**Background**

Owners of small and middle-sized gardens want their lawn kept short without walking behind a machine, and without burying a wire round its edge. We need a battery-driven robotic lawn mower that finds its own way, mows, and returns to our charging dock. It sells at a middle price. We are a maker of garden appliances, mostly in plastic, and plan 30,000 a year.

**Goals**

- Keep up to 800 m² mown, a cut 180 mm wide at a time.
- Cutting height from 20 to 60 mm in steps of 10 mm, set by hand from above without tools.
- 1.5 hours of mowing on a charge.
- Climb slopes of 20 degrees, and turn on the spot in corners.
- Notice an obstacle that it runs into head-on.
- Blades at rest within 2 seconds after the stop control is pressed or the mower is lifted.

**Constraints**

- At most 620 mm long, 480 mm wide and 270 mm high, so that it passes under garden benches and between beds.
- At most 10.5 kg, carried in one hand.
- The stop control bears a hand's push of 100 N straight down; the front bears 80 N.
- It lives outdoors in sun and rain, with splash protection to IPX4.
- The dock exists. It feeds 21 V to two flat contacts on the mower's right side, with their centres 138 mm above the lawn and 114 mm apart lengthwise.
- Plastic pieces aren't painted. Assembly is by hand on one line with electric screwdrivers, so wiring between the large units must stay simple.

# The design

Positions are x to the mower's left, y to the rear and z up, from the lawn under the middle of the rear axle.

## What the lawn asks for

At 0.3 m/s and 180 mm, the mower covers 0.3 × 0.18 × 3,600 = 194 m² an hour. So 800 m² takes a little over four hours without overlap, or three charges. Whether a day is enough depends on how much its paths overlap.

The slope sets the drive. At 9.34 kg, 20 degrees pull back with 9.34 × 9.81 × sin 20° = 31 N. On wheels of 113 mm radius that is 31 × 0.113 / 2 = 1.8 N m each, before rolling drag and acceleration.

## Main choices

| Question | Chosen | Rejected, and why |
|---|---|---|
| Steering | Two driven rear wheels, two front casters | A steered axle can't turn on the spot |
| Finding the lawn's edge | Camera on the nose, with GPS for a rough position | GPS alone errs by metres, enough to end in a flower bed |
| Wheel drive | Motor with 150:1 gearbox | The same motor without gears gives 0.045 N m against the 1.8 needed |
| Cutting height | Cutter moves in the chassis | If the whole body sank 40 mm, the bumper's edge, 38 above the lawn, would drag |
| Lowering the cutter | Driven down as well as up | Its weight, about 8 N, may not beat the seal's drag, about 9 N (both estimates) |
| Bump sensing | Separate sliding bumper | A floating shell would carry the camera with it and need 10 mm of play round the dial; there are 3 |
| Battery access | Bay that opens downward | From above, each change would break the main seal |

## Fitting disc and casters into 620 mm

The cutter stands 192 ahead of the axle. Its guard has a radius of 98 and leaves about 10 mm to the deeper rear of the chassis, where the battery lies. A caster wheel of 80 × 32 with 18 of trail sweeps a radius of √(58² + 16²) = 60. Its swivel stands 164 from the disc's axis, so 164 − 98 − 60 leaves 6 mm. This sets the casters 334 ahead of the axle and the length at about 560.

Across, both gearmotors lie in line, with 60 mm between them for leads. The wheels follow outside, then the skirts. With the charging strip the width is 430.

## Wheels and their drives

A 42 mm brushless motor gives 0.045 N m at 3,900 rpm. Through 150:1 at 70% this is 0.045 × 150 × 0.7 = 4.7 N m, rated at 4.5, at 26 rpm or 0.31 m/s. The slope needs an estimated 2.6 N m with acceleration.

The 12 mm shaft runs in a 6801 bearing in the mount, 31.5 from the wheel's middle. If one wheel carries the whole mower, bending there is 92 × 31.5 / 170 = 17 MPa, little for steel. A sintered driver takes the shaft's 10 mm hexagon to one of 24 in the plastic hub, which spreads the torque.

## Blades that give way

Three loose blades of 0.6 mm steel swing on a disc at 3,000 rpm. Each weighs about 2.4 g and pulls on its screw with 0.0024 × 0.073 × 314² = 17 N. A stone knocks a blade back instead of loading the shaft, as it would with a rigid bar. The 57 mm motor drives the disc directly: 0.11 N m × 314 rad/s = 35 W.

## One turn of the dial for 40 mm

A dial on the cutter's axis turns a cam with a lead of 50 mm. So 72 degrees give 10 mm, and all five heights fit on one turn. The cam's flange runs between two pins in the motor cup.

- The weight turns the cam back with 8 × 50 / 2π = 64 N mm. A sprung ball holds about 220.
- Two 6 mm rods guide the cup, in bushes at the ends of ears 44 long. The pins push about 24 off the rods' plane, so the cup jams only above a friction of 44 / (2 × 24) = 0.9.

## Stop, bump and lift

The stop bar sinks 4 mm on two springs. Two normally closed switches stand diagonally under it, so a press on any edge opens one. Then its flange lands on the top cover, with posts of the lid 0.3 below.

The bumper slides 10 mm on five bosses. Its springs give 0.8 N/mm each and are fitted 7 short: 2 × 7 × 0.8 = 11 N at rest, and 18 N after 4 mm, where a Hall switch reacts. The brief's 80 N is also what both wheels push at rated torque: 2 × 4.5 / 0.113. If one boss takes it all, its root sees 80 × 2.05 / 32 = 5 MPa.

Each caster stem can drop 16 mm, and a Hall switch reacts after 11. Both casters must hang before this counts as a lift, or every hollow would stop the mower. Stop and lift clear a latch that shorts all motor windings without waiting for software.

## Keeping water out

All boards but those of camera, keypad and battery pack lie in one sealed tub under the shell. A 4.5 mm sponge cord in a 3 mm groove is squeezed by a third under 14 screws. Lip seals close the wheel shafts, a wiper the cutter's cup and an O-ring the dial shaft; a membrane vent evens out the pressure.

## Pieces and processes

At 30,000 a year moulds and press tools pay.

| Pieces | Material | Process | What it asks of the shape |
|---|---|---|---|
| Tub, lid, hatch, guard, disc | PP-GF30 | Moulded | Draft, cored posts; slides for the tub's side openings |
| Shell, bumper, covers, dial, stop bar, charging strip | ASA, coloured through | Moulded | Even walls, hidden gates |
| Tower, motor cup, motor mounts | PA6-GF30 | Moulded; cup then turned and reamed | Stock on the seal band |
| Height cam | Acetal | Moulded, cross-drilled | Draws along its axis |
| Wheel hubs, treads | PP, TPE | Overmoulded | Parting between two rows of lugs |
| Caster shells | PA6 | Moulded, welded | Two equal halves |
| Wheel drivers | Stainless steel | Sintered | Straight hexagons |
| Disc hub | Aluminium 6061 | Turned | Bore and flange in one chucking |
| Blades | Stainless 420 | Stamped, hardened, ground | Flat |
| Caster brackets, charging plates | S355, brass C260 | Stamped | Bends in the die |
| Caster stems | Stainless 304 | Cold-headed | Collar as the head |
| Key mat, dial cap | Silicone | Pressed | No slides |
| Keypad film, foam pieces | PET, foam | Die-cut | Flat |
| Height window | PC | Moulded | Flat |
| Rain electrodes, springs | Stainless 304 | Bent, coiled | Round wire |
| Caster spacers, heat sink | Stainless 304, aluminium 6063 | Sawn from tube and extrusion | One section throughout |
| Circuit boards | FR4 | Etched, soldered | Flat |

Bought are motors, gearboxes, battery, camera, modules, switches, bearings, seals and screws.

## Supply and leads

The pack holds 18 V × 4 Ah = 72 Wh. The main board carries three motor drivers, charging and the stop latch; the vision board lies in the nose. Combs hold the leads along the tub. The cutter's lead has a loop for its 40 mm. All leads of the top meet in one 16-pole plug, so the shell goes on with a single connection.

## Assembly and service

1. Cutter and tower go into the tub from above, drive units from the sides, bumper and casters from below.
2. Boards follow, then seal, lid and wheels.
3. The finished top is plugged in, lowered and held by six screws from below; then the dial goes on.
4. Guard, disc, blades and battery come last, from below. Blades and battery can be changed without opening the tub.

## Check against the brief

| Target | Verdict |
|---|---|
| 620 × 480 × 270 mm | Met: about 560 × 430 × 245 |
| 10.5 kg, in one hand | Weight met: 9.34; carrying by the hand slot, 110 wide in the tail, to be tested |
| 180 mm cut, 20 to 60 in tens | Met |
| 800 m² | Not shown: 800 / 194 = 4.1 hours, in three charges, leaves out overlap, turns and charging; the day's total is to be worked out and tested |
| 1.5 hours | Open: 72 Wh / 35 W = 2 hours, but the cutter alone gives 35 W at rated torque. The whole mower may draw a mean of 72 / 1.5 = 48 W; its budget with motor losses, drives and boards must be drawn up, then tested |
| 20 degrees | Torque met; grip on wet grass to be tested |
| Turning on the spot | Met: the rear wheels can turn opposite ways, and the casters swivel all round, 6 mm clear of the guard |
| Finding its way and the dock | To be tested |
| Head-on obstacle | Met at about 18 N for a push on the middle, if the obstacle is taller than 57 mm; at the nose's corners to be tested. The bumper misses lower ones; sensing them by motor current is still to be worked out |
| Blades stop in 2 s | Estimated at 1.5; to be tested |
| Stopping when lifted | Nose: to be tested. Tail alone, or one side alone: missed by the latch |
| 100 N on the stop, 80 N on the front | Both land on fixed stops, and the bumper's bosses see 5 MPa; the rest of both load paths to be tested |
| IPX4 | To be tested |
| Sun | The skin's ASA resists weathering; treads, keypad and the heat in the closed tub to be tested |
| Dock contacts | Met: 138 high, 114 apart |
| Unpainted plastics, simple wiring | Met |
| Middle price | Not costed |

I accept these weak spots:

- The bumper feels no hit from the side; that is left to motor currents and the inertial sensor.
- The blades stay 121 mm from a wall on the left and 129 on the right, so an edge remains to be trimmed.

Two I don't accept. Shorted windings let the mower creep on a slope after a stop: the drives need a brake that holds it at 20 degrees, 1.8 N m at each wheel, and the model has none.

The other is the lift: raising only the tail, where the hand slot is, or only one side leaves a caster loaded, so the latch doesn't trip and the blades run on. Before release, the drive wheels must sense a lift too, and any two of the four wheels off the lawn must clear the latch. How they sense it is still to be worked out: each drive is screwed fast to the tub and sealed there by an O-ring, so a wheel that drops when unloaded needs a guide, a spring and a seal that lets it move. The model doesn't have this yet: in it, only the casters sense a lift.

design.py (build123d, millimetres) builds the pieces and their assembly, and ends with product, the parts list, where each made piece names the folder of its shop programs. Its other words: bodies: what moves as one, the first standing still; joins: how the copies of a body hold; joints: a tree, each at 0 in the pose drawn; stops: copies that meet at the end of a range; couples: gears, screws, belts and cables; followers: pushed along until they touch; rolls: how it runs on the floor; springs: their two ends; cables: drawn only; order: each copy with the way it comes from, and how far; show: about six seconds of the product at work; along: threaded on before the wire is fixed; yearly: how many are made in a year; spec: the ratings, loads, sizes and flows of such a product; drives: what moves each axis; unit: two parts of one bought reducer or screw. Part 1 of 4:

FILE: design.py
"""Yardcare Plus robotic lawn mower. x to its left, y to the rear, z up; the origin is on the lawn under the rear axle."""

import functools
import math
from bisect import bisect
from itertools import accumulate

from build123d import *


def both(places):
    """The places, and their mirror images on the right side."""
    return [(side * p[0], *p[1:]) for p in places for side in ((1, -1) if p[0] else (1,))]


def oblong(x0, x1, y0, y1, r=0):
    return [(x0, y0, r), (x1, y0, r), (x1, y1, r), (x0, y1, r)]


def centred(width, length, r=0, x=0, y=0):
    return oblong(x - width / 2, x + width / 2, y - length / 2, y + length / 2, r)


# ---------------------------------------------------------------- axes
AXLE_Z = 113
CUTTER_Y = -192
CUT_D, CUT_HIGH, CUT_LOW, CUT_STEP = 180, 60, 20, 10
DIAL_STEP = 72  # degrees from one cutting height to the next
LIFT = CUT_HIGH - CUT_LOW
DIAL_RANGE = DIAL_STEP * LIFT / CUT_STEP
CASTER_X, CASTER_Y, CASTER_TRAIL, CASTER_D = 83, -334, 18, 80
CASTER_DROP, BUMP, STOP_STROKE = 16, 10, 4

# ---------------------------------------------------------------- skin
WALL, SHELL_WALL, TUB_WALL, LID_WALL, DRAFT = 2.5, 3.5, 3.5, 3, 1
# Height of the deck over these distances from the middle, for each y
DECK_X = (0, 50, 90, 125, 145, 165, 190, 215)
DECK = {
    -440: (127, 121, 112, 103, 97, 90, 81, 72),
    -413: (149, 144, 136, 128, 122, 115, 106, 97),
    -397: (161, 156, 149, 140, 134, 127, 118, 109),
    -370: (177, 173, 166, 156, 149, 141, 131, 121),
    -340: (188, 186, 180, 169, 160, 151, 139, 127),
    -300: (197, 196, 191, 180, 170, 158, 143, 128),
    -250: (205, 204, 201, 190, 180, 168, 152, 136),
    -200: (211, 210, 208, 198, 189, 177, 160, 143),
    -150: (216, 216, 215, 208, 199, 186, 164, 146),
    -115: (219, 219, 219, 214, 208, 198, 179, 170),
    -80: (222, 222, 222, 220, 218, 215, 209, 207),
    -40: (224, 224, 224, 225, 229, 232, 231, 230),
    0: (226, 226, 225, 227, 233, 239, 238, 237),
    40: (227, 227, 225, 223, 227, 234, 234, 233),
    80: (226, 225, 220, 212, 210, 213, 212, 210),
    108: (221, 218, 210, 200, 195, 191, 185, 180),
    140: (203, 199, 190, 178, 167, 155, 141, 136),
}
# Stations from the nose to the tail: the wall's foot (x, y), its top (x, y), y on the spine, share of the lean that is straight, shoulder radius
SHELL_FOOT = 30
SHELL = [
    (0, -428, 0, -413, -300, 1, 3), (42, -424, 40, -409, -294, 1, 3), (86, -412, 81, -397, -287, 1, 3), (121, -394, 112, -381, -280, 1, 3),
    (143, -372, 131, -363, -274, 1, 3), (154, -350, 141, -345, -268, 1, 3), (159, -332, 146, -328, -261, 1, 3), (166, -279, 154, -277, -235, 1, 3),
    (168, -236, 157, -235, -208, 1, 3), (169, -203, 158, -195, -180, 1, 3), (169, -175, 159, -156, -150, 0.6, 3), (171, -154, 161, -123, -120, 0.25, 4),
    (177, -142, 169, -104, -101, 0.1, 6), (187, -136, 184, -97, -90, 0.1, 5), (201, -124, 197, -91, -80, 0.1, 4), (209, -101, 205, -77, -66, 0.2, 3),
    (211, -62, 207, -52, -46, 0.7, 3), (211, -20, 207, -18, -20, 1, 3), (211, 20, 207, 17, 4, 1, 3), (211, 60, 207, 49, 22, 0.6, 3),
    (209, 98, 205, 73, 34, 0.2, 3), (201, 120, 197, 86, 41, 0.1, 4), (185, 130, 183, 94, 47, 0.1, 5), (160, 132, 159, 106, 53, 0.2, 6),
    (122, 133, 122, 120, 59, 0.5, 5), (64, 135, 64, 125, 67, 1, 5), (0, 136, 0, 126, 75, 1, 5)]
# The scoop in each flank, by station: its lower and upper edge under the shoulder, its depth at the upper edge and at the shoulder
SCOOP = {0: (30, 15, 0, 0), 4: (30, 15, 0, 0), 5: (2, 1, 0, 0), 6: (17, 1, 6.5, 6.5), 7: (50, 38, 6, 7), 9: (57, 55.5, 0, 0), 10: (70, 50, 0, 0), 26: (70, 50, 0, 0)}
ARCH_X, SILL_Z = 186, 177
CREST_X, CREST_Y, CREST_FLANKS, CREST_RISE = 163, (-98, 92), (-16, 20), 2.5  # the ridge in which the shoulder runs on over each wheel arch
SILL = [(189, -113), (215, -113), (215, 111), (189, 111), (198, 88, 30), (198, -90, 30)]
# Lower edge of the shell (y, z): over the bumper, down behind it, and up along the skirt
SHELL_EDGE = [(-440, 101), (-340, 105), (-170, 110), (-129.5, 110), (-128.5, 38), (-80, 38), (140, 117)]
# The top cover's left half (x, y, corner radius), from the nose to the tail
COVER = [(0, -377, 0), (60, -375, 200), (122, -360, 42), (124, -210, 6), (139, -192, 6), (142, -139, 6), (126, -126, 6), (128, 112, 16), (0, 118, 0)]
COVER_GAP, LEDGE_DROP = 1.6, 2.8
SHELL_OPENING = [(0, -361, 0), (88, -354, 36), (98, -300, 100), (100, 98, 20), (0, 106, 0)]
GRAIN = [(0, -364, 0), (90, -354, 52), (106, -210, 600), (111, 86, 62), (0, 104, 0)]
GRAIN_DEPTH, GRAIN_PITCH, GRAIN_ROWS = 0.8, 6, 6
# Fascia: its foot (x, y, corner radius), the width of its bevel, and its height along the middle
FASCIA_FOOT = [(0, -328, 0), (79, -321, 46), (89, -180, 600), (89, 72, 50), (0, 86, 220)]
FASCIA_BEVEL, FASCIA_SEAM_Y, FASCIA_CROWN, FASCIA_BLEND = 9, -23, 1.5, 5
FASCIA_Z = {-345: 198, -303: 206, -233: 216, -158: 223, -80: 228, 0: 231, 60: 231, 120: 226}
TAB_X, TAB_Y = 31, 104
# Bumper stations from the nose: foot (x, y), outer edge of the band (x, y, z), inner edge (x, y)
BUMPER = [
    (0, -429, 0, -427, 89, 0, -418), (48, -423, 47, -421, 89, 45, -413), (100, -404, 98, -402, 90, 94, -396), (139, -377, 137, -375, 90, 129, -371),
    (162, -338, 160, -337, 91, 149, -333), (176, -278, 174, -278, 94, 159, -277), (183, -215, 180, -215, 98, 163, -215), (186, -170, 182, -170, 101, 165, -170),
    (190, -126, 182, -126, 104, 168, -126)]
BUMPER_EDGE = [(-440, 57), (-238, 55), (-211, 38), (-120, 38)]
BUMPER_GAP, BUMPER_SHELF = 0.8, 10
BUMPER_COVES = {5: 2, 6: 1.2, 7: 1.2}  # how far each inside corner of its section is rounded back
BAND_RISE, KNURL, KNURL_PITCH, KNURL_ROWS, BAND_END = 0.15, 0.55, 5, 4, 7.7  # the band ends at this station
# Camera pod: side outline (y, z), and its half width at the brow with the lean of its flanks
POD_BROW, POD_KNEE, POD_FOOT, POD_PEAK, POD_HEEL = (-410, 212), (-390, 180), (-400, 147), (-380, 229), (-322, 177)
POD_HALF, POD_FLARE, POD_LEAN, POD_WALL = 16, 0.16, 0.15, 2.2
POD_BEAD, POD_FRAME = (1.3, 2.2), (1.8, 0.6)  # width and height of the bead round its foot, and of the frame round its face
LENS_DOWN, LENS_WINDOW_D, LENS_BEZEL_D = 13.5, 14, 17.5  # from the brow, along the camera's face
CAMERA_HOLES, CAMERA_DEPTH = both([(10, 0)]), 12
# Controls
DIAL_R, DIAL_SKIRT, DIAL_BASE, DIAL_TOP, DIAL_ARM, DIAL_WALL, CAP_D = 39, 213, 221, 233, 15, 2.2, 22
RECESS_R, RECESS_FLOOR = 42, 207.5
WINDOW_W, WINDOW_Y, WINDOW_Z = 15, (-275, -235), 208.5
KEYPAD_W, KEYPAD_L, KEYPAD_Y, KEYPAD_Z, KEYPAD_TILT, FILM_T = 102, 74, -81, 226.8, 3, 0.5
KEY_W, KEY_L, KEY_PITCH, LAMP_PITCH, LAMP_HOLE = 12.5, 10.5, 17.5, 19, 3.6
KEYS = [(k * KEY_PITCH, y) for y in (-64, -82) for k in range(-2, 3)]
LAMPS = [((k - 1.5) * LAMP_PITCH, -101) for k in range(4)]
STOP_W, STOP_L, STOP_R, STOP_Y, STOP_TOP = 94, 46, 10, 14, 245
RAIN_X, RAIN_Y, RAIN_WIRE, RAIN_BEND = (68, 86), (103, 108), 1.5, 2.3
# Charging strip on the right skirt: plan (x, y), side outline (y, z), plates
STRIP_X, STRIP_Z = -217, 138
STRIP_PLAN = [(-150, 140), (STRIP_X, 98, 6), (STRIP_X, -116, 12), (-140, -178)]
STRIP_SIDE = [(-210, 116), (116, 116, 4), (98, 165, 4), (-40, 165, 300), (-210, 140)]
PLATE_L, PLATE_W, PLATE_R, PLATE_T, PLATE_Y = 84, 26, 7, 0.61, (-66, 48)
# Drive wheel, along its axle from its inner face
WHEEL_X, WHEEL_W, TYRE_R, RIM_R, HUBCAP_R, HUBCAP_RISE = 150, 36, 100, 93.6, 90, 9
LUGS, LUG_ROOT, LUG_TIP, LUG_PHASE = 15, 11, 5.5, 80

# ---------------------------------------------------------------- inside
BIG, SMALL, TINY = 3.9, 2.9, 2.2  # thread-forming screws
PILOT = {BIG: 3.1, SMALL: 2.3, TINY: 1.75}
CLEAR = {BIG: 4.4, SMALL: 3.3, TINY: 2.5}
BOSS = {BIG: 8, SMALL: 6, TINY: 4.6}
BOARD_T = 1.6
LEAD_IN = 0.6  # chamfer at the mouth of a seat
SLOT_DRAFT = 4  # on the edges of a slot in a wall, where the mould's halves shut on each other
COVE, TUB_COVE, LID_COVE, TIGHT_COVE = WALL / 2, TUB_WALL / 2, LID_WALL / 2, 0.6  # radius of an inside corner; the last where another part lies close
TUB = [(-120, -375, 55), (120, -375, 55), (120, 105, 20), (-120, 105, 20)]
TUB_FLOOR, TUB_WELL, TUB_STEP_Y, TUB_RIM = 92, 58, -84, 150
GROOVE_W, GROOVE_DEPTH, SEAL_D = 4.5, 3, 4.5
LID_SCREWS = both([(40, -385), (111, -366), (130, -270), (130, -165), (130, -60), (130, 60), (60, 115)])
LID_TOP, HOOD_TOP, COLLAR_TOP = TUB_RIM + LID_WALL, 197, 203
HOOD = [(-72, -262, 40), (72, -262, 40), (72, -120, 8), (101, -120, 14), (101, 88, 16), (-101, 88, 16), (-101, -120, 14), (-72, -120, 8)]
VENT, VENT_HOLE = (60, 66, HOOD_TOP), 12
# The leads of the top meet in one plug, whose socket sits in the tub's front wall; each lead leaves the plug at its own x
TOP_SOCKET, TOP_SOCKET_Z, TOP_PLUG_END = (34, 14, 2), 124, 22
TOP_LEADS = {"camera": 13, "rain": 8, "left stop": 3, "keypad": -2, "right stop": -6, "charge": -12}
GRIP_W, GRIP_Z, GRIP_Y, GRIP_RIBS = 110, (156, 188), (112, 124.2), 11  # hand slot in the tail, under a ribbed bar
# Screws (x, y, the height at which the two pieces meet)
SHELL_SCREWS, SHELL_POST_D = both([(132, -300, 161), (132, -205, 176), (132, 85, 193)]), 12.4
COVER_SCREWS = both([(55, -366, 163), (108, -285, 177), (111, -165, 198), (111, -40, 213), (106, 98, 199)])
FASCIA_SCREWS = both([(40, -295, 191), (68, -150, 210), (68, -40, 217)])
SURROUND_SCREWS = both([(68, -5, 218), (45, 58, 218)])
POD_SCREWS = both([(15, -348, 179)])
KEY_BOARD, KEY_BOARD_Z, KEY_BOARD_HOLES, KEY_MAT_Z = oblong(-54, 54, -115, -48, 3), 216, both([(49.5, -62), (49.5, -105), (17, -52.3), (17, -110.5)]), 222
KEY_OPENING = oblong(-57, 57, -118, -41, 5)
KEY_MAT = [(-34, -106, 3), (34, -106, 3), (34, -92, 2), (45, -92, 3), (45, -56.8, 3), (-45, -56.8, 3), (-45, -92, 3), (-34, -92, 2)]
STOP_FLANGE, STOP_STEMS, STOP_STEM_Z = 220, both([(34, STOP_Y)]), 209
# The stop switches stand across the bar from each other and open after 1 mm; a press on any edge or corner moves one of them by 2 or more
STOP_SWITCHES, STOP_SWITCH, STOP_PLUNGER = [(side * 16, STOP_Y + side * 12) for side in (1, -1)], (13.3, 5.3, 9), 4.7
STOP_FLOOR = STOP_FLANGE - STOP_STROKE
LID_RESTS = both([(30, CUTTER_Y, RECESS_FLOOR - WALL - 0.3), (44, STOP_Y - 15, STOP_FLOOR - WALL - 0.3)])  # take a hand's weight on dial and stop bar
ARCH_WALL = (145.5, -110, 100, 165)  # x, from y to y, down to z
STRIP_SCREWS, STRIP_LEAD = [(-70, 148), (-9, 124), (70, 148)], (-142, STRIP_Z)  # y, z
PAD_RISE, PLATE_SLOT, PLATE_TAB, PLATE_LEG = 1.5, 1.2, 8, 7.5
# Drive unit, along the axle from the middle of the mower
MOTOR_END, GEARBOX_BACK, GEARBOX_FACE, GEARBOX_D, GEAR_RATIO, SHAFT_D = 30, 77, 131, 42, 150, 12
GEARBOX_HOLES = [(17.5, 45 + 90 * k) for k in range(4)]
MOUNT_T, MOUNT_BORE, MOUNT_HOLES = 3, 50, [(a * 28, b * 22) for a in (1, -1) for b in (1, -1)]
DRIVE_BEARING, GEARBOX_PILOT, AXLE_SEAL = (12, 21, 5), 22, (19, 5)
AXLE_SEAL_Z, MOUNT_END, ANVIL_WAY = 141, 147, 17.5  # a sleeve passes the seal's seat and backs the bearing's inner ring while the shaft is pressed in
MOUNT_SLEEVE, SEAL_WASHER = (4.3, 7, MOUNT_T - 0.05), (4.6, 9, 1)  # each washer presses the mount on the gearbox, all round its sleeve, and then lands on the sleeve
DRIVER_L, DRIVER_AF, SHAFT_AF, WEB_Z, RIB_TOP, CLIPS = 20, 24, 10, 22, 31, 6
CLIP_TIP, CLIP_TAPER = 9.5, 5  # the wheel cover's clips widen toward their roots
# Cutter, drawn at its highest setting
CUP_D, CUP_BOTTOM, CUP_TOP, CUP_FLOOR, EAR_L = 72, 82, 186, 3, 44
CUP_STOCK, CUP_BAND_TOP = 0.5, 140  # the wiper's band is turned parallel
CUTTER_MOTOR_D, CUTTER_MOTOR_L, CUTTER_SHAFT_D, CUTTER_HOLE_R = 57, 45, 8, 24.5
CUTTER_SHOULDER_D, CUTTER_SHAFT_END, CUTTER_TAPPED = 10, 64, 12
ROD_X, ROD_D, ROD_L, ROD_Z, WIPER_D, WIPER_Z = 48.5, 6, 100, 91, 82, 91.5
ROD_SOCKET, ROD_BUSH = 10, (6.06, 8, 8)  # a bush in each end of each ear
BUSH_GRIP, WIPER_GRIP = 0.06, 0.5  # interference in their seats
CAM_R, CAM_DRUM_R, CAM_BOTTOM, CAM_TOP, CAM_SHAFT_D, CAM_SHAFT_TOP = 27, 19, 132, 188.5, 11.4, 223
CAM_FLATS, CAM_FLAT_L, KEEPER_D, KEEPER_L, KEEPER_Z = (4.2, 3.7), 16, 2, 18, 193.4
RAMP_TOP, PIN_D, PIN_L, PIN_R, PIN_AT = 178, 5, 20, 20.5, 270
CAM_LEAD = 360 * CUT_STEP / DIAL_STEP
RAMP_T, RAMP_PLAY, PIN_RISE = 3.2, 0.4, PIN_D / 2 * math.hypot(1, CAM_LEAD / (2 * math.pi * PIN_R))
PIN_Z = (RAMP_TOP + PIN_RISE, RAMP_TOP - RAMP_T - RAMP_PLAY - PIN_RISE)  # the ramp runs between two pins, and drives the cutter up and down
LUG_AT, DETENT_R, DETENT_AT, DETENT_BALL, DETENT_HOLE, DETENT_SEAT = PIN_AT + DIAL_STEP / 2, 12.5, 126, 6, 4.6, 166
TOWER_FOOT, TOWER_ROOF, TOWER_FEET = 105, 189, [(a * 40, b * 54) for a in (1, -1) for b in (1, -1)]
BALL_Z = TOWER_ROOF - math.sqrt(DETENT_BALL ** 2 - DETENT_HOLE ** 2) / 2
GUARD_R, GUARD_TOP, GUARD_SKIRT, GUARD_COMB = 98, 88, 68, 56
HUB_D, HUB_Z, HUB_FLANGE, HUB_BOSS_D, HUB_TOP, HUB_PILOT_D, HUB_HOLE_R, HUB_SET_Z = 33, 66, 6, 17, 81, 12, 12, 76.5
BLADES, BLADE_L, BLADE_W, BLADE_T, BLADE_EYE, BLADE_HOLE, BLADE_CLIP, BLADE_BEVEL = 3, 35, 18, 0.61, 11, 6, (7, 4), 15
BLADE_R, DISC_R, BLADE_SEAT, BLADE_SHOULDER = CUT_D / 2 - BLADE_L + BLADE_EYE, 76, CUT_HIGH + 1, 1.1
# Casters
STEM_D, STEM_TOP, BUSH_D, BUSH_L, BUSH_FLANGE, CASTER_TUBE_TOP, STEM_COLLAR = 8, 135.5, 12, 10, 2, 115, (14, 3)
BRACKET_T, BRACKET_HALF, BRACKET_TOP = 3.04, 12, TUB_FLOOR - BUSH_FLANGE - STEM_COLLAR[1]
STEM_PLAY, STEM_TAPPED, STEM_DRILLED, BRACKET_R, BRACKET_HOLES = 0.1, 9, 12, 9, (4.6, 6.4)
CLIP_Z, CLIP_GROOVE = CASTER_TUBE_TOP + BUSH_FLANGE + CASTER_DROP, (7, 0.95)
CASTER_W, CASTER_BEARING, SPACER = 32, (6, 19, 6), (8, 6.2, 10)
SHOULDER_PLAY = 0.3  # behind each caster bearing, so that the axle's nut clamps the inner rings and spacers only
LEG_X = -(1.5 * SPACER[2] + CASTER_BEARING[2])
# Bumper guides and springs
TONGUE_TOP, TONGUE_T, GUIDE_D = TUB_FLOOR - 0.3, 3.5, 7
GUIDES, BUMP_SPRINGS, BUMP_SPRING_Z, BUMP_MAGNET = both([(0, -360), (110, -262), (110, -150)]), both([(16, -372)]), 86.5, (0, -336)
BUMP_MAGNET_TOP, BUMP_SEAT, BUMP_FIN = 96.6, 30, (3.4, 5)  # a spring's fitted length; the tub's fin behind it
# Battery, switch, boards
BATTERY, BAY_Y, BAY_ROOF, PAD_T, GASKET_T, HATCH_T = (116, 42, 70), 59, 133, 3, 3, 3  # ten cells take 92 of the pack's length; its board and socket lie beside them
BATTERY_Z, HATCH_Z = 60.8, TUB_WELL - 0.65 * GASKET_T
HATCH, HATCH_RIM, HATCH_SCREWS, SOCKET = centred(140, 80, 8, 0, BAY_Y), 4, both([(x, BAY_Y + y) for x in (0, 54) for y in (-32, 32)]), (-48, 70)
SOCKET_BLADES = (-5, 0, 5)
BAY, PAD, GASKET_HOLE, MAIN_SWITCH = centred(BATTERY[0] + 6, BATTERY[1] + 4.5, 4, 0, BAY_Y), centred(54, BATTERY[1] - 2, 3), 8.5, (-92, 60)
MAIN_BOARD, MAIN_Z, MAIN_HOLES, MAIN_RESTS = oblong(-88, 88, -104, 57, 4), 145, both([(82, -97), (40, 50)]), both([(76, -44), (74, 30), (22, -73)])
VISION_BOARD, VISION_Y, VISION_Z, VISION_HOLES = centred(84, 58, 3), -288, 112, [(a * 37, b * 24) for a in (1, -1) for b in (1, -1)]
CHIP_W, CHIP_T, SINK_W, SINK_H = 14, 1.2, 25, 14
# The bumper's Hall switch lets go at 25 mT, after 4 mm of its stroke; a caster's at 3.5 mT, after a drop of 11
HALL_BOARD, HALL_HOLES = oblong(-14.5, 14.5, -5, 14, 2), both([(10, 0)])
LIFT_BOARD, LIFT_HOLES, LIFT_Z = oblong(-19.5, 19.5, -5, 14, 2), both([(15, 0)]), 143
GPS, GPS_HOLES, BOUNDARY, HALL_Z = (86, -245, 132), both([(17, 0)]), (-78, -275), TUB_FLOOR + 10
# Where the leads plug into the boards (x, y)
MAIN_PLUGS = {"left drive": (52, -94), "cutter": (0, -94), "right drive": (-52, -94), "battery": (-56, 46), "switch": (-76, 46), "charge": (-81, 20), "top": (82, 9),
              "vision": (-82, -31), "boundary": (-82, -51), "right lift": (-82, -67), "left lift": (82, -67), "bump": (82, -52)}
MOTOR_DRIVERS, DRIVER_CHIP, DRIVER_SINK = {name: (x, y + 22) for name, (x, y) in list(MAIN_PLUGS.items())[:3]}, (5, 7, 1), (9, 12)  # each behind its motor's plug
PLUG_PEGS, PLUG_PEG_Y, PLUG_PITCH = {"battery": 8.02, "switch": 6.17}, 3.175, 5.7  # the pegs and pins of the Molex Mega-Fit headers
VISION_PLUGS = {"main": (-19, 23), "camera": (0, -23), "gps": (35, 2)}
KEYPAD_PLUG, HALL_PLUG = (-25, -99), (0, 9)
CABLE_BEND, CABLE_LANE, TOP_LANE = 3.3, 93, 110  # diameters to a bend's radius; where the leads drop beside the main board
CHARGE_LANE, COMBS, LANE_Z = 101, (CUTTER_Y - 22, CUTTER_Y + 22, CUTTER_Y + 68), (110, 117, 123)  # combs on the floor's ribs hold the leads at these heights


# ================================================================ shapes that recur
def tan(degrees):
    return math.tan(math.radians(degrees))


def polar(r, degrees, x=0, y=0):
    return x + r * math.cos(math.radians(degrees)), y + r * math.sin(math.radians(degrees))


def straight(knots, values, t):
    i = min(max(bisect(knots, t) - 1, 0), len(knots) - 2)
    return values[i] + (values[i + 1] - values[i]) * (t - knots[i]) / (knots[i + 1] - knots[i])


def fair(knots, values, t):
    """The value at t on a smooth curve through the values."""
    def slope(k):
        a, b = max(k - 1, 0), min(k + 1, len(knots) - 1)
        if k in (a, b):
            return (values[b] - values[a]) / (knots[b] - knots[a])
        h0, h1 = knots[k] - knots[a], knots[b] - knots[k]
        return ((values[k] - values[a]) / h0 * h1 + (values[b] - values[k]) / h1 * h0) / (h0 + h1)
    i = min(max(bisect(knots, t) - 1, 0), len(knots) - 2)
    h = knots[i + 1] - knots[i]
    s = (t - knots[i]) / h
    return (1 + 2 * s) * (1 - s) ** 2 * values[i] + s * (1 - s) ** 2 * h * slope(i) + s * s * (3 - 2 * s) * values[i + 1] + s * s * (s - 1) * h * slope(i + 1)


def steps(a, b, count):
    return [a + (b - a) * k / count for k in range(count + 1)]


def spline(points):
    return Edge.make_spline([Vector(p) for p in points], parameters=list(range(len(points))))


def border(corners, grow=0.0):
    """Lines and arcs through corners (x, y, radius), anticlockwise, moved out all round by grow."""
    points, edges, ends = [Vector(c[0], c[1]) for c in corners], [], []
    for k, corner in enumerate(corners):
        a, b = (points[k] - points[k - 1]).normalized(), (points[(k + 1) % len(points)] - points[k]).normalized()
        turn = math.atan2(a.cross(b).Z, a.dot(b))
        at = points[k] + Vector(a.Y + b.Y, -a.X - b.X) * (grow / (1 + a.dot(b)))
        r = max(corner[2] + math.copysign(1, turn) * grow, 0.3) if len(corner) > 2 and corner[2] else 0
        back = r * math.tan(abs(turn) / 2)
        ends.append((at - a * back, at + b * back, a))
    for k, (start, end, way) in enumerate(ends):
        edges.append(Edge.make_line(ends[k - 1][1], start))
        if (end - start).length > 1e-6:
            edges.append(Edge.make_tangent_arc(start, way, end))
    return edges


def outline(corners, grow=0.0, plane=Plane.XY):
    return plane * Face(Wire(border(corners, grow)))


def whole(half):
    """Corners of a symmetric outline from those of its left half; where it crosses the middle it is rounded."""
    ends = [(0, y, r or 300) for _, y, r in (half[0], half[-1])]
    return [ends[0], *half[1:-1], ends[1], *((-x, y, r) for x, y, r in half[-2:0:-1])]


def block(corners, z0, z1, draft=DRAFT, grow=0.0):
    """The outline at z0, drawn to z1 and narrowing by the draft on the way."""
    face = outline(corners, grow)
    face = face if face.normal_at().Z > 0 else -face
    solid = Solid.extrude_taper(face, (0, 0, abs(z1 - z0)), draft) if draft else Solid.extrude(face, (0, 0, abs(z1 - z0)))
    return Pos(0, 0, z0) * (solid if z1 > z0 else solid.mirror(Plane.XY))


def across(corners, x0, x1):
    """A side outline (y, z), drawn from x0 to x1."""
    return Solid.extrude(outline(corners, plane=Plane.YZ.offset(x0)), (x1 - x0, 0, 0))


def peg(x, y, z0, z1, d, draft=0):
    """A round of diameter d at z0 that widens by the draft toward z1."""
    plane, height = Plane((x, y, z0), z_dir=(0, 0, z1 - z0)), abs(z1 - z0)
    return Solid.make_cone(d / 2, d / 2 + height * tan(draft), height, plane) if draft else Solid.make_cylinder(d / 2, height, plane)


def funnel(corners, z0, z1, draft, grow=0.0):
    """The outline at z0, drawn to z1 and widening by the draft on the way."""
    return block(corners, z1, z0, draft, grow + abs(z1 - z0) * tan(draft))


def edges_at(shape, z):
    """The edges that lie flat at this height."""
    return [edge for edge in shape.edges() if all(abs((edge @ s).Z - z) < 0.001 for s in (0, 0.5, 1))]


def rounded(solid, z, radius):
    """The solid with its edges at this height rounded."""
    return solid.fillet(radius, edges_at(solid, z))


def coved(base, boss, radius):
    """The two as one, rounded where they meet."""
    joined = (base + boss).solid()
    return joined.fillet(radius, new_edges(base, boss, combined=joined))


def lead_in(x, y, z, d, way, size=LEAD_IN):
    """The chamfer of a bore whose mouth at z looks up (1) or down (-1)."""
    return peg(x, y, z - way * (size + 0.1), z, d - 0.2, 45)


def rib(a, b, z0, z1, t=1.6):
    """A rib from a to b, t thick at its root z0."""
    length, angle = math.dist(a, b), math.degrees(math.atan2(b[1] - a[1], b[0] - a[0]))
    return Pos(*a) * Rot(0, 0, angle) * block(oblong(0, length, -t / 2, t / 2), z0, z1, 0.6)


def hexagon(flats):
    return [polar(flats / math.sqrt(3), 60 * k) for k in range(6)]


def ring(bore, outside, z0, z1):
    return turned(oblong(bore / 2, outside / 2, z0, z1))


def around(shape, count, start=0):
    return [Rot(0, 0, start + 360 * k / count) * shape for k in range(count)]


def cut(*shapes):
    add(list(shapes), mode=Mode.SUBTRACT)


def turned(profile):
    """A solid of revolution about z through corners (r, z, radius)."""
    return Solid.revolve(outline(profile, plane=Plane.XZ), 360, Axis.Z)


def sewn(faces):
    return Solid(Shell(faces))


# ================================================================ the skin's surfaces
def deck_z(x, y, under=0.0):
    """Height of the deck, or of a face that lies so far under it."""
    if under:
        return deck_z(x, y) - under * math.hypot(1, deck_z(x + 0.5, y) - deck_z(x - 0.5, y), deck_z(x, y + 0.5) - deck_z(x, y - 0.5))
    rows = list(DECK)
    near = rows[max(bisect(rows, y) - 3, 0):][:6]
    return fair(near, [fair((-DECK_X[1], *DECK_X), (DECK[row][1], *DECK[row]), abs(x)) for row in near], y)


def fascia_z(x, y, under=0.0):
    return fair(list(FASCIA_Z), list(FASCIA_Z.values()), y) - FASCIA_CROWN * (x / FASCIA_FOOT[2][0]) ** 2 - under


@functools.cache
def below(height, under=0.0):
    """All that lies under the deck or the fascia's top, within reach of the top cover."""
    half, front, back, floor = (155, -412, 132, 90) if height is deck_z else (110, -344, 118, 150)
    rows = []
    for y in steps(front, back, 26 if height is deck_z else 10):
        top = [(x, y, height(x, y, under)) for x in steps(-half, half, 14 if height is deck_z else 4)]
        rows.append(Wire([spline(top), *Wire.make_polygon([top[-1], (half, y, floor), (-half, y, floor), top[0]], close=False).edges()]))
    return Solid.make_loft(rows)


def station(rows, t, closed=False):
    """The row at t between the stations. The first station, and the last of a closed shape, lie on the middle plane."""
    flip = lambda row: tuple(-v if k in (0, 2) or (k == 5 and not closed) else v for k, v in enumerate(row))
    run = [*map(flip, rows[2:0:-1]), *rows, *(map(flip, rows[-2:-4:-1]) if closed else ())]
    return [fair(range(-2, len(run) - 2), column, t) for column in zip(*run)]


def inward(rows, t, column, closed=False):
    a, b = station(rows, t - 0.01, closed), station(rows, t + 0.01, closed)
    return Vector(a[column + 1] - b[column + 1], b[column] - a[column]).normalized()


@functools.cache
def flank(t, s):
    """The shell's wall at the station t, from its foot (s = 0) to its shoulder (1), without the scoop."""
    fx, fy, sx, sy, _, share, _ = station(SHELL, t, True)
    rise = deck_z(sx, sy) - SHELL_FOOT
    draft = inward(SHELL, t, 0, True) * (rise * tan(DRAFT))
    lean = min(share, 1) * s + (1 - min(share, 1)) * s ** 4
    return Vector(fx, fy, SHELL_FOOT + rise * s) + draft * s + (Vector(sx - fx, sy - fy) - draft) * lean


def shell_section(t, under):
    """From the foot of the wall over scoop and shoulder to the spine."""
    *_, spine, _, radius = station(SHELL, t, True)
    low, high, depth, top_depth = (straight(list(SCOOP), column, t) for column in zip(*SCOOP.values()))
    into, shoulder = inward(SHELL, t, 2, True), flank(t, 1)
    corner = shoulder + into * top_depth
    corner = Vector(corner.X, corner.Y, deck_z(corner.X, corner.Y))
    way, rise = Vector(0, spine, corner.Z) - corner, shoulder.Z - SHELL_FOOT
    wall_normal = lambda s: (flank(t + 0.01, s) - flank(t - 0.01, s)).cross(flank(t, s + 0.01) - flank(t, s - 0.01)).normalized()
    deck_normal = lambda p: Vector(deck_z(p.X - 0.5, p.Y) - deck_z(p.X + 0.5, p.Y), deck_z(p.X, p.Y - 0.5) - deck_z(p.X, p.Y + 0.5), 1).normalized()

    def wall(z, sunk=0.0):
        s = (z - SHELL_FOOT) / rise
        p = flank(t, s) + into * sunk - wall_normal(s) * under
        return p if s > 1e-9 else Vector(p.X, p.Y, SHELL_FOOT - bool(under))

    def deck(s):
        p = corner + way * s
        return Vector(p.X, p.Y, deck_z(p.X, p.Y)) - deck_normal(p) * under

    a, b = wall_normal(1), deck_normal(corner)
    brim, start = corner.Z - radius - under, (radius + under) / way.length
    low, high = max(low - under, 2), max(high - under, 1)
    return Wire([
        spline([wall(z) for z in steps(SHELL_FOOT, brim - low, 4)]),
        spline([wall(brim - low + (low - high) * s, depth * s) for s in steps(0, 1, 2)]),
        spline([wall(brim - high * (1 - s), depth + (top_depth - depth) * s) for s in steps(0, 1, 3)]),
        Edge.make_bezier(wall(brim, top_depth), corner - (a + b) * (under / (1 + a.dot(b))), deck(start)),
        spline([deck(start + (1 - start) * (0.4 * s + 0.6 * s * s)) for s in steps(0, 1, 9)])])


def swept(section, count):
    """Faces through the sections from station 0 to count, on both sides."""
    section = functools.cache(section)
    faces = [face for k in range(count) for face in Shell.make_loft([section(t) for t in steps(k, k + 1, 3)]).faces()]
    return faces + [face.mirror(Plane.YZ) for face in faces]


def lids(faces, on_plane):
    """Flat faces that close the openings whose edges pass the test."""
    rim = [edge for face in faces for edge in face.edges() if all(on_plane(edge @ s) for s in (0, 0.5, 1))]
    return [Face(wire) for wire in Wire.combine(rim, 0.01)]


@functools.cache
def body(under=0.0):
    """The shell as a solid, or the room that lies so far inside it."""
    faces = swept(lambda t: shell_section(t, under), len(SHELL) - 1)
    return sewn(faces + lids(faces, lambda p: abs(p.Z - SHELL_FOOT + bool(under)) < 0.01))


def crest(under=0.0):
    """A low roof on the left arch whose eaves and ends lie in the wall, or the same so far under the deck."""
    sections = []
    for s in steps(0, 1, 14):
        y, share = CREST_Y[0] + (CREST_Y[1] - CREST_Y[0]) * s, math.sin(math.pi * s)
        inner, outer = (CREST_X + flank * (0.1 + 0.9 * share) for flank in CREST_FLANKS)
        corners = ((inner, -0.6), (CREST_X, (CREST_RISE + 0.5) * share - 0.5), (outer, -0.6), (CREST_X, -2.4))
        sections.append(Wire.make_polygon([(x, y, deck_z(x, y, under) + rise) for x, rise in corners]))
    return Solid.make_loft(sections)


def bumper_corners(t):
    """The sloping top, shelf under the shell and inner wall, and back along the inside; the outer edge comes last."""
    fx, fy, ox, oy, oz, ix, iy = station(BUMPER, t)
    edge_y, edge_z = zip(*SHELL_EDGE[:4])
    foot, outer, inner = Vector(fx, fy, SHELL_FOOT), Vector(ox, oy, oz), Vector(ix, iy, straight(edge_y, edge_z, iy) - BUMPER_GAP - 0.3)
    into, up, slope = Vector(ix - ox, iy - oy).normalized(), Vector(0, 0, 1), (inner - outer).normalized()
    normal, wall = up * slope.dot(into) - into * slope.Z, (outer - foot).normalized()
    shelf = inner + into * BUMPER_SHELF
    lip = shelf + into * 0.5 + up * (TONGUE_TOP - TONGUE_T - 1 - shelf.Z)
    mitre = lambda a, b: (a + b) * (SHELL_WALL / (1 + a.dot(b)))
    return [outer + slope * 2.5, inner, shelf, lip, lip - into * WALL,
            shelf - into * (WALL + 0.8) - up * SHELL_WALL, inner - mitre(normal, up), outer - mitre(normal, -into), foot + into * SHELL_WALL, foot, outer - wall * 2.5, outer]


def bumper_section(t):
    *line, outer = bumper_corners(t)
    edges, start = [], line[0]
    for k, corner in enumerate(line[1:], 1):
        if k in BUMPER_COVES:
            a, b = (corner + (line[k + way] - corner).normalized() * BUMPER_COVES[k] for way in (-1, 1))
            edges, start = edges + [Edge.make_line(start, a), Edge.make_bezier(a, corner, b)], b
        else:
            edges, start = edges + [Edge.make_line(start, corner)], corner
    return Wire([*edges, Edge.make_bezier(start, outer, line[0])])


@functools.cache
def fascia_body(under=0.0):
    """Fascia and stop surround as one solid, bevelled from the deck to their top, or the room inside them."""
    foot, top = (border(whole(FASCIA_FOOT), -inset - 1.6 * under) for inset in (0, FASCIA_BEVEL))
    rings = [[], [], [], []]
    for outer, inner in zip(foot, top):
        rows = []
        for s in steps(0, 1, 4):
            a, b = outer @ s, inner @ s
            a, b = Vector(a.X, a.Y, deck_z(a.X, a.Y)), Vector(b.X, b.Y, fascia_z(b.X, b.Y))
            low, high = a + (a - b) * 0.3, b + (b - a) * 0.3
            low = low if under else a + Vector(0, 0, 0.6)
            rows.append(((low.X, low.Y, 160), low, high, (high.X, high.Y, 250)))
        for edges, points in zip(rings, zip(*rows)):
            edges.append(spline(points))
    solid = (Solid.make_loft([Wire(edges) for edges in rings], ruled=True) & below(fascia_z, under)).solid()
    return solid.fillet(FASCIA_BLEND - under, solid.faces().sort_by_distance((0, KEYPAD_Y, 250))[0].edges())


def pod_body(under=0.0):
    """The camera pod as a solid, or the room inside it, which is open at the front."""
    side = across([POD_BROW, POD_KNEE, POD_FOOT, (POD_HEEL[0], POD_FOOT[1]), POD_HEEL, (*POD_PEAK, 13)], -50, 50)
    if under:
        side = Solid.extrude(outline([(POD_BROW[0] - 15, POD_BROW[1] - 8.5), (-425, 140), (POD_HEEL[0], 140), POD_HEEL, (*POD_PEAK, 13)], -under, Plane.YZ.offset(-50)), (100, 0, 0))
    for way in (1, -1):
        side = side.split(Plane((way * (POD_HALF - under), *POD_BROW), z_dir=(way, -POD_FLARE, POD_LEAN)), Keep.BOTTOM)
    return side if under else side.fillet(1.2, [e for e in side.edges() if abs(e.center().X) > 1 and e.center().Z > POD_FOOT[1] + 1 and e.center().Y < POD_HEEL[0] - 1])


def pod_bead():
    """Runs round the pod's foot."""
    width, height = POD_BEAD
    chin = across([(POD_KNEE[0] - width, POD_KNEE[1]), (POD_FOOT[0] - width, POD_FOOT[1]), (POD_HEEL[0], POD_FOOT[1]), (POD_HEEL[0], POD_PEAK[1])], -50, 50)
    return pod_body(-width) & chin & below(deck_z, -height)


def camera_plane():
    """On the camera's face at the lens, looking out."""
    down = (Vector(0, *POD_KNEE) - Vector(0, *POD_BROW)).normalized()
    return Plane(Vector(0, *POD_BROW) + down * LENS_DOWN, x_dir=(1, 0, 0), z_dir=(0, down.Z, -down.Y))


def pod_front():
    """What belongs to the camera's face, and not to its hood."""
    plane = camera_plane().offset(-WALL)
    high, knee = (plane.from_local_coords((0, v, 0)) for v in (30, LENS_DOWN - math.dist(POD_BROW, POD_KNEE) - 0.5))
    return across([(high.Y, high.Z), (-440, high.Z), (-440, 130), (knee.Y + 2, 130), (knee.Y, knee.Z)], -60, 60)


def well(x, y, floor, d, grow=0.0):
    """A sunk seat for a screw or boss: its room, or with grow its wall."""
    return peg(x, y, floor - grow, 245, d + 2 * grow, 2)


def hole(x, y, z, size):
    return peg(x, y, z - 6, z + 6, CLEAR[size])


def skirt_x(y, z):
    """The inside of the right skirt."""
    hits = body(SHELL_WALL).find_intersection_points(Axis((0, y, z), (-1, 0, 0)))
    return min(point.X for point, _ in hits)


# ================================================================ shell, covers and controls
@functools.cache
def make_plain_shell():
    cover = block(whole(COVER), 140, 250, 0)
    with BuildPart() as ledge:  # carries the top cover
        add(below(deck_z, SHELL_WALL / 2))
        add(block(whole(COVER), 140, 250, 0, WALL), mode=Mode.INTERSECT)
        cut(below(deck_z, LEDGE_DROP + SHELL_WALL))
        add([well(*place, BOSS[SMALL] + 2.5, 2.2) & below(deck_z, LEDGE_DROP + 1) for place in COVER_SCREWS])
    x, front, back, foot = ARCH_WALL
    hanging = [rib((side * x, front), (side * x, back), 236, foot, 2.8) for side in (1, -1)] + [peg(x, y, z, 236, BOSS[BIG], DRAFT) for x, y, z in SHELL_SCREWS]
    half, (inner, outer) = GRIP_W / 2, GRIP_Y
    hanging.append(rib((-half - 2, inner), (half + 2, inner), 236, GRIP_Z[1], 3).fuse(*[rib((x, inner), (x, outer), 236, GRIP_Z[1] + 0.5, 2.6) for x in steps(-half, half, GRIP_RIBS - 1)]))
    sill = block(SILL, SILL_Z + 2, SILL_Z - SHELL_WALL, 3) & body(SHELL_WALL / 2)
    window = across([(-150, SILL_Z), (150, SILL_Z), (150, 250), (-150, 250)], 170, 230).split(Plane((ARCH_X, 0, SILL_Z), z_dir=(1, 0, tan(2))))
    with BuildPart() as shell:
        add(body())
        cut(body(SHELL_WALL))
        add([crest(), crest().mirror(Plane.YZ)])
        cut(crest(SHELL_WALL), crest(SHELL_WALL).mirror(Plane.YZ))
        add([ledge.part, sill, sill.mirror(Plane.YZ), *[shape & below(deck_z, SHELL_WALL / 2) for shape in hanging]])
        cut(across([(SHELL_EDGE[0][0], 0), (SHELL_EDGE[-1][0], 0), *SHELL_EDGE[::-1]], -230, 230), window, window.mirror(Plane.YZ), cover - below(deck_z, LEDGE_DROP))
        cut(block(whole(SHELL_OPENING), 140, 250, 0), *[well(*place, BOSS[SMALL] + 2.5) + hole(*place, SMALL) for place in COVER_SCREWS], *[peg(x, y, z, z + 11.3, PILOT[BIG]) for x, y, z in SHELL_SCREWS],
            block([(RAIN_X[0] - 25, 90), *oblong(RAIN_X[0] - 5, RAIN_X[1] + 5, 90, RAIN_Y[1] + 2, 2)[1:]], 140, 250, 0))
    return shell.part


def shell_side_holes():
    """For the charging strip's screws and lead, from outside to just inside the wall."""
    places = [(*place, CLEAR[SMALL]) for place in STRIP_SCREWS] + [(*STRIP_LEAD, 6)]
    return [Solid.make_cylinder(d / 2, 120, Plane((skirt_x(y, z) + 2, y, z), z_dir=(-1, 0, 0))) for y, z, d in places]


def grip_slot():
    """Through the tail, from just inside its wall"""
    return Pos(0, 0, sum(GRIP_Z) / 2) * Rot(-90, 0, 0) * funnel(centred(GRIP_W, GRIP_Z[1] - GRIP_Z[0] - 0.4, 12), GRIP_Y[1] - 3, 170, DRAFT)


def make_body_shell():
    with BuildPart() as shell:
        add(make_plain_shell())
        cut(*shell_side_holes(), grip_slot())
    return shell.part


def make_bumper():
    faces, bottom = swept(bumper_section, len(BUMPER) - 1), TONGUE_TOP - TONGUE_T

    def within(reach, z0, z1):
        """All that lies further in than reach from the band's inner edge."""
        rim = [Vector(r[5], r[6]) + Vector(r[5] - r[2], r[6] - r[3]).normalized() * reach for r in (station(BUMPER, t) for t in steps(0, 8, 32))]
        rim.append(rim[-1] + Vector(0, 5))
        return block([(p.X, p.Y) for p in rim] + [(-p.X, p.Y) for p in rim[:0:-1]], z0, z1, 0)
    tongues = [centred(116, 100, 6, 0, -376), *(centred(70, 44, 6, math.copysign(136, x), y) for x, y in GUIDES if x)]
    slots = [(x, y, GUIDE_D / 2 + (0.8 if x else 0.25), GUIDE_D / 2) for x, y in GUIDES]  # the middle one guides it; all five stop it
    fin, behind = BUMP_FIN[0] / 2 + 0.6, BUMP_SEAT + BUMP_FIN[1] + 1.5
    with BuildPart() as bumper:
        add(sewn(faces + lids(faces, lambda p: abs(p.Y - BUMPER[-1][1]) < 0.001)))
        cut(across([(BUMPER_EDGE[0][0], 0), (BUMPER_EDGE[-1][0], 0), *BUMPER_EDGE[::-1]], -230, 230),
            across([(BUMPER[-1][1] + 0.5, 20), (-100, 20), (-100, 120), (BUMPER[-1][1] - 2, 120)], -230, 230))
        # Tongues that slide under the tub, with their slots, spring pockets and the magnet's seat
        add([block(tongue, bottom - 2, TONGUE_TOP, 0) & within(BUMPER_SHELF - 0.8, 70, 100) for tongue in tongues])
        cut(within(BUMPER_SHELF - 4, 70, bottom))
        fillet([edge for edge in edges_at(bumper.part, TONGUE_TOP) if edge.geom_type == GeomType.BSPLINE], TUB_COVE)
        add([*[block(oblong(x - 7, x + 7, y - WALL, y + behind + WALL, 2), bottom + 1, BUMP_SPRING_Z - 6.7) for x, y in BUMP_SPRINGS], peg(*BUMP_MAGNET, BUMP_MAGNET_TOP, bottom + 1, 9, DRAFT)])
        # Each pocket holds its spring at almost the fitted length, so that the tub's fin drops in behind it, through a slot
        cut(*[funnel(oblong(x - 4.5, x + 4.5, y, y + BUMP_SEAT + 0.5), BUMP_SPRING_Z - 4.3, TUB_FLOOR, 0.6) + funnel(oblong(x - fin, x + fin, y + BUMP_SEAT - BUMP - 1, y + behind), 78, TUB_FLOOR, 0.6)
              for x, y in BUMP_SPRINGS], peg(*BUMP_MAGNET, BUMP_MAGNET_TOP - 3, BUMP_MAGNET_TOP, 6.3),
            peg(*BUMP_MAGNET, BUMP_MAGNET_TOP - 5, bottom, 5, DRAFT), *[block(oblong(x - side, x + side, y - BUMP - end, y + end, 3.4), 80, 95, 0) for x, y, side, end in slots])
        add(knurled_band(), clean=False)
    return bumper.part


def knurled_band():
    """The diamond knurl that is moulded on the bumper's sloping top."""
    fine = steps(0, BAND_END, 200)
    run = [0, *accumulate((bumper_corners(b)[0] - bumper_corners(a)[0]).length for a, b in zip(fine, fine[1:]))]
    face, back = [], []
    for along in steps(0, run[-1], 2 * round(run[-1] / KNURL_PITCH)):
        outer, inner, *_ = bumper_corners(straight(run, fine, along))
        way = inner - outer
        rise = Vector(0, 0, way.length / math.hypot(way.X, way.Y))
        seat = [outer + way * s for s in steps(1.5 / way.length, 1 - 1.5 / way.length, KNURL_ROWS)]
        face.append([p + rise * (BAND_RISE + KNURL * ((len(back) + k) % 2 and 0 < k < KNURL_ROWS)) for k, p in enumerate(seat)])
        back.append([seat[0] - rise, seat[-1] - rise])
    face, back = ([[Vector(-p.X, p.Y, p.Z) for p in row] for row in rows[:0:-1]] + rows for rows in (face, back))
    facets = [[*face[i], *back[i][::-1]] for i in (0, -1)] + diamonds(face)
    for i in range(len(face) - 1):
        facets += [[face[i][k], face[i + 1][k], back[i + 1][k], back[i][k]] for k in (0, -1)] + [[back[i][0], *back[i + 1]], [*back[i], back[i + 1][1]]]
    band = sewn([Face(Wire.make_polygon(corners)) for corners in facets])
    return band.fix()


def diamonds(rows):
    """The triangles between rows of points, of which every other one is a diamond's tip."""
    facets = []
    for i in range(len(rows) - 1):
        for k in range(len(rows[i]) - 1):
            a, b, c, d = rows[i][k], rows[i + 1][k], rows[i + 1][k + 1], rows[i][k + 1]
            facets += [[a, b, d], [b, c, d]] if (i + k) % 2 else [[a, b, c], [a, c, d]]
    return facets


def grained(cover):
    """The cover with the diamond grain let into its sunk band, on each side from the pod to the surround's tab."""
    outer, inner = Wire(border(whole(GRAIN), -1)), Wire(border(whole(FASCIA_FOOT), 1.5))
    spans = [(a, inner.distance_to_with_closest_points(a)[1]) for a in outer.positions(steps(0, 1, 2 * round(outer.length / GRAIN_PITCH)))]
    plan = [[a + (b - a) * s for s in steps(0, 1, GRAIN_ROWS)] for a, b in spans if b.X > TAB_X + 2]
    x, y, _ = plan[0][1]
    floor = cover.faces().sort_by_distance((x, y, deck_z(x, y, GRAIN_DEPTH)))[0]
    rows = []
    for i, row in enumerate(plan):
        tips = [0 < i < len(plan) - 1 and 0 < k < GRAIN_ROWS and (i + k) % 2 for k in range(len(row))]
        rows.append([floor.find_intersection_points(Axis(p, (0, 0, 1)))[0][0] + Vector(0, 0, KNURL * tip) for p, tip in zip(row, tips)])
    sides = rows, [[Vector(-p.X, p.Y, p.Z) for p in row] for row in rows]
    rims = [Wire.make_polygon([*side[0], *(row[-1] for row in side[1:-1]), *side[-1][::-1], *(row[0] for row in side[-2:0:-1])]) for side in sides]
    return sewn([*(face for face in cover.faces() if face != floor), floor.make_holes(rims), *(Face(Wire.make_polygon(corners)) for side in sides for corners in diamonds(side))]).fix()


def stop_tab():
    return oblong(-TAB_X, TAB_X, 70, TAB_Y, 1)


def stop_well(grow=0.0):
    return rounded(funnel(centred(STOP_W + 10, STOP_L + 10, STOP_R + 5, 0, STOP_Y), STOP_FLOOR - grow, 240, 2, grow), STOP_FLOOR - grow, TIGHT_COVE + grow)

def make_top_cover():
    seats = [(*place, BOSS[SMALL] + 2.5) for place in FASCIA_SCREWS + SURROUND_SCREWS + POD_SCREWS]
    with BuildPart() as cover:
        add(below(deck_z))
        add(block(whole(COVER), 140, 250, 0, -COVER_GAP), mode=Mode.INTERSECT)
        cut(below(deck_z, WALL))
        cut(block(whole(GRAIN), 140, 250, 0) + block(stop_tab(), 140, 250, 0, 0.5) - below(deck_z, GRAIN_DEPTH))
        add([peg(x, y, z, 236, BOSS[SMALL], DRAFT) & below(deck_z, 1.5) for x, y, z in COVER_SCREWS])
        cut(*[peg(x, y, z, z + 8.2, PILOT[SMALL]) for x, y, z in COVER_SCREWS])
        # Seats and openings under the fascia and the pod
        add(coved(cover.part, Compound([wall & below(deck_z, 1.5) for wall in (stop_well(WALL), *(well(*seat, 2.2) for seat in seats))]), COVE), mode=Mode.REPLACE)
        add((block(KEY_OPENING, 210, 230, DRAFT, 2.2) & below(deck_z, -1.2)) - below(deck_z, 1.5))  # a lip that leads rain past the keypad board
        cut(stop_well(), *[well(*seat) + hole(*seat[:3], SMALL) for seat in seats])
        add([block(centred(*STOP_SWITCH[:2], 0, x, y), STOP_FLOOR - 1, STOP_FLOOR + 4, DRAFT, 1.8) for x, y in STOP_SWITCHES])
        cut(*[funnel(centred(*STOP_SWITCH[:2], 0, x, y), STOP_FLOOR, STOP_FLOOR + 4, 2, 0.1) + peg(x, y, STOP_FLOOR - WALL, STOP_FLOOR, 3.6) for x, y in STOP_SWITCHES])
        cut(peg(0, CUTTER_Y, 190, 240, 2 * RECESS_R + 12) + block(oblong(-19, 19, WINDOW_Y[0] - 8, CUTTER_Y, 4), 190, 240, 0), funnel(KEY_OPENING, 210, 230, DRAFT),
            peg(0, POD_SCREWS[0][1], 170, 200, 11), *[peg(x, y, 205, 225, 10) for x, y in STOP_STEMS], *[peg(x, y, 190, 240, RAIN_WIRE + 0.3) for x in RAIN_X for y in RAIN_Y])
        add(grained(cover.part), mode=Mode.REPLACE, clean=False)
    return cover.part


def fascia_skin(y0, y1, extra=()):
    with BuildPart() as skin:
        add([fascia_body(), *extra])
        cut(fascia_body(WALL))
        cut(below(deck_z, GRAIN_DEPTH - 0.2))
        add(block(oblong(-120, 120, y0, y1), 150, 250, 0), mode=Mode.INTERSECT)
    return skin.part


def under_fascia(shape):
    return shape & below(fascia_z, WALL - 0.6)


def keypad_plane():
    return Pos(0, KEYPAD_Y, KEYPAD_Z) * Rot(KEYPAD_TILT, 0, 0)


def make_fascia():
    recess = lambda grow: rounded(peg(0, CUTTER_Y, RECESS_FLOOR - grow, 235, 2 * (RECESS_R + grow), 8), RECESS_FLOOR - grow, COVE + grow)
    groove = lambda grow: funnel(oblong(-WINDOW_W / 2 - 0.2, WINDOW_W / 2 + 0.2, WINDOW_Y[0] - 0.2, CUTTER_Y - 36, 1), WINDOW_Z - grow, 220, 35, grow * 0.5)
    ticks = [Pos(0, CUTTER_Y) * Rot(0, 0, PIN_AT - DIAL_STEP * k / 2) * block(oblong(50, 53 + 4 * (k % 2 == 0), -0.5, 0.5), 200, 235, 0) for k in range(2, 10)]
    board_bosses = [(x, y, KEY_BOARD_Z) for x, y in KEY_BOARD_HOLES]
    with BuildPart() as fascia:
        add(coved(fascia_skin(-350, FASCIA_SEAM_Y - 0.25), under_fascia(recess(WALL)), COVE))
        add(under_fascia(groove(WALL)))
        add([under_fascia(peg(x, y, z, 240, BOSS[SMALL], DRAFT)) for x, y, z in FASCIA_SCREWS + board_bosses])
        add(under_fascia(block(KEY_MAT, KEY_MAT_Z + 0.4, 240, 0) - block(KEY_MAT, 200, 245, 0, -1.5)))  # squeezes the key mat's rim by a ninth, with a screw every 34
        add([under_fascia(block(centred(88, 1.5, 0, 0, y), KEY_MAT_Z + 1.15, 240, 0)) for y in (-73, -91)])  # hold its web down
        cut(recess(0) + groove(0), keypad_plane() * funnel(centred(KEYPAD_W + 0.4, KEYPAD_L + 0.4, 3.2), 0, 6, KEYPAD_TILT + 2), *[tick - below(fascia_z, 0.4) for tick in ticks])
        cut(peg(0, CUTTER_Y, 200, 215, 21), *[peg(x, y, z, z + 8.5, PILOT[SMALL]) for x, y, z in FASCIA_SCREWS + board_bosses],
            *[block(centred(KEY_W + 0.8, KEY_L + 0.8, 2.4, x, y), KEY_MAT_Z + 1.5, 235, 0) for x, y in KEYS], *[peg(x, y, KEY_MAT_Z + 1.5, 235, LAMP_HOLE) for x, y in LAMPS])
    return fascia.part


def make_stop_surround():
    tab = block(stop_tab(), 200, 240, 0) & below(deck_z, -1)
    slot = centred(STOP_W + 2, STOP_L + 2, STOP_R + 1, 0, STOP_Y)
    with BuildPart() as surround:
        add(coved(fascia_skin(FASCIA_SEAM_Y + 0.25, 130, [tab]), under_fascia(funnel(slot, STOP_FLANGE + 2, 240, DRAFT, 2.2)), COVE))
        add([under_fascia(peg(x, y, z, 240, BOSS[SMALL], DRAFT)) for x, y, z in SURROUND_SCREWS])
        cut(funnel(slot, STOP_FLANGE, 240, DRAFT), *[peg(x, y, z, z + 9, PILOT[SMALL]) for x, y, z in SURROUND_SCREWS])
    return surround.part


def make_stop_bar():
    plan = centred(STOP_W, STOP_L, STOP_R)
    with BuildPart() as bar:
        add(block(plan, STOP_FLANGE, STOP_TOP, 1.5, 0.5))
        fillet(bar.edges().group_by(Axis.Z)[-1], 3)
        add(block(plan, STOP_FLANGE, STOP_FLANGE + 2, 0, 4))  # keeps it in the surround
        cut(rounded(block(plan, STOP_FLANGE, STOP_TOP - WALL, 1.5, -1.8), STOP_TOP - WALL, COVE))
        add([peg(x, 0, STOP_STEM_Z, STOP_TOP - 1, 9, 0.6) for x, _ in STOP_STEMS])
        add([Pos(x, y - STOP_Y) * arm for x, y in STOP_SWITCHES for arm in around(rib((-3, 0), (3, 0), STOP_TOP - 1, STOP_FLOOR + STOP_SWITCH[2] + STOP_PLUNGER), 4)[:2]])  # press the switches
        cut(*[peg(x, 0, STOP_TOP - WALL, STOP_STEM_Z, 4.2, 0.6) for x, _ in STOP_STEMS])
    return bar.part


def cam_flats(play=0.0, length=CAM_FLAT_L):
    """What is cut from the top of the cam's shaft: two unlike flats, so that the dial goes on one way only."""
    return [Rot(0, 0, 180 * k) * block(oblong(flat + play, 9, -9, 9), CAM_SHAFT_TOP, CAM_SHAFT_TOP - length, 0.55) for k, flat in enumerate(CAM_FLATS)]


def make_dial():
    def lobed(under):
        top, base, r = DIAL_TOP - under, DIAL_BASE - under, DIAL_R - under
        envelope = turned([(0, DIAL_SKIRT - under), (r + under * 0.03, DIAL_SKIRT - under), (r - 0.3, base - 1, 6), (r - 2.6, top - 3, 2), (r - 7, top, 2), (0, top)])
        hollow = funnel([(DIAL_ARM / 2 + 2, DIAL_ARM / 2 + 2, 15), (60, DIAL_ARM / 2), (60, 60), (DIAL_ARM / 2, 60)], base, top + 1, 8, under)
        notch = funnel(oblong(DIAL_R - 2.5, 60, -3, 3, 1), base + 1 - under / 2, top + 1, 3, under * 0.6)
        hollows = around(rounded(hollow, base, 2 + under), 4)
        lobes = envelope.cut(*hollows).solid()
        return lobes.fillet(1.1 if under else 1.2, new_edges(envelope, *hollows, combined=lobes)).cut(*around(notch, 2))
    with BuildPart() as dial:
        add(lobed(0))
        cut(lobed(DIAL_WALL))
        add([peg(0, 0, COLLAR_TOP, DIAL_TOP - 1, 18, 0.6), peg(0, 0, DIAL_TOP - 3.4, DIAL_TOP - 1, CAP_D + 3)])
        socket = peg(0, 0, CAM_SHAFT_TOP, COLLAR_TOP, CAM_SHAFT_D - 0.45, 0.6) - cam_flats(0.1, CAM_FLAT_L - 0.5)
        cut(socket, peg(0, 0, CAM_SHAFT_TOP + 3, DIAL_TOP, 11.5, DRAFT), hole(0, 0, CAM_SHAFT_TOP, BIG), peg(0, 0, DIAL_TOP - 1.5, DIAL_TOP, CAP_D + 0.2))
        cut(block([(0, -30), (2, -25), (-2, -25)], DIAL_TOP - 0.5, DIAL_TOP, 0))  # pointer
    return dial.part


def make_dial_cap():
    with BuildPart() as cap:
        add(turned([(0, 0), (CAP_D / 2, 0), (CAP_D / 2, 1.1), (CAP_D / 2 - 1, 1.5), (CAP_D / 2 - 2, 1.1), (0, 1.1)]))
        add(turned([(3.55, -5.2), (5.2, -5.2), (5.3, 0), (3.45, 0)]))  # a soft sleeve that is stretched over the screw's head
    return cap.part


def make_height_window():
    with BuildPart() as window:
        add(block(oblong(-WINDOW_W / 2, WINDOW_W / 2, *WINDOW_Y, 1), 0, 1, 0))
    return window.part


def film_holes():
    """Keys and lamps on the sloping film."""
    along = lambda places: [(x, (y - KEYPAD_Y) / math.cos(math.radians(KEYPAD_TILT))) for x, y in places]
    return [centred(KEY_W + 0.8, KEY_L + 0.8, 2.4, x, y) for x, y in along(KEYS)], along(LAMPS)


def make_keypad_film():
    keys, lamps = film_holes()
    with BuildPart() as film:
        add(block(centred(KEYPAD_W, KEYPAD_L, 3), 0, FILM_T, 0))
        cut(*[block(key, 0, FILM_T, 0) for key in keys], *[peg(x, y, 0, FILM_T, LAMP_HOLE) for x, y in lamps])
    return film.part


def make_key_mat():
    with BuildPart() as mat:
        add(block(KEY_MAT, KEY_BOARD_Z, KEY_MAT_Z + 1.2, 0))
        cut(block(KEY_MAT, KEY_BOARD_Z, KEY_MAT_Z, 0, -1.5))
        add([*[block(centred(KEY_W, KEY_L, 2, x, y), KEY_MAT_Z + 1, 232) for x, y in KEYS], *[peg(x, y, 232, KEY_MAT_Z + 1, 2.8, DRAFT) for x, y in LAMPS]])
        add([peg(x, y, KEY_BOARD_Z + 5.4, KEY_MAT_Z + 1, 3.5) for x, y in KEYS])  # plungers over the switches
        cut(keypad_plane() * block(centred(150, 150), FILM_T + 0.6, 15, 0))
    return mat.part
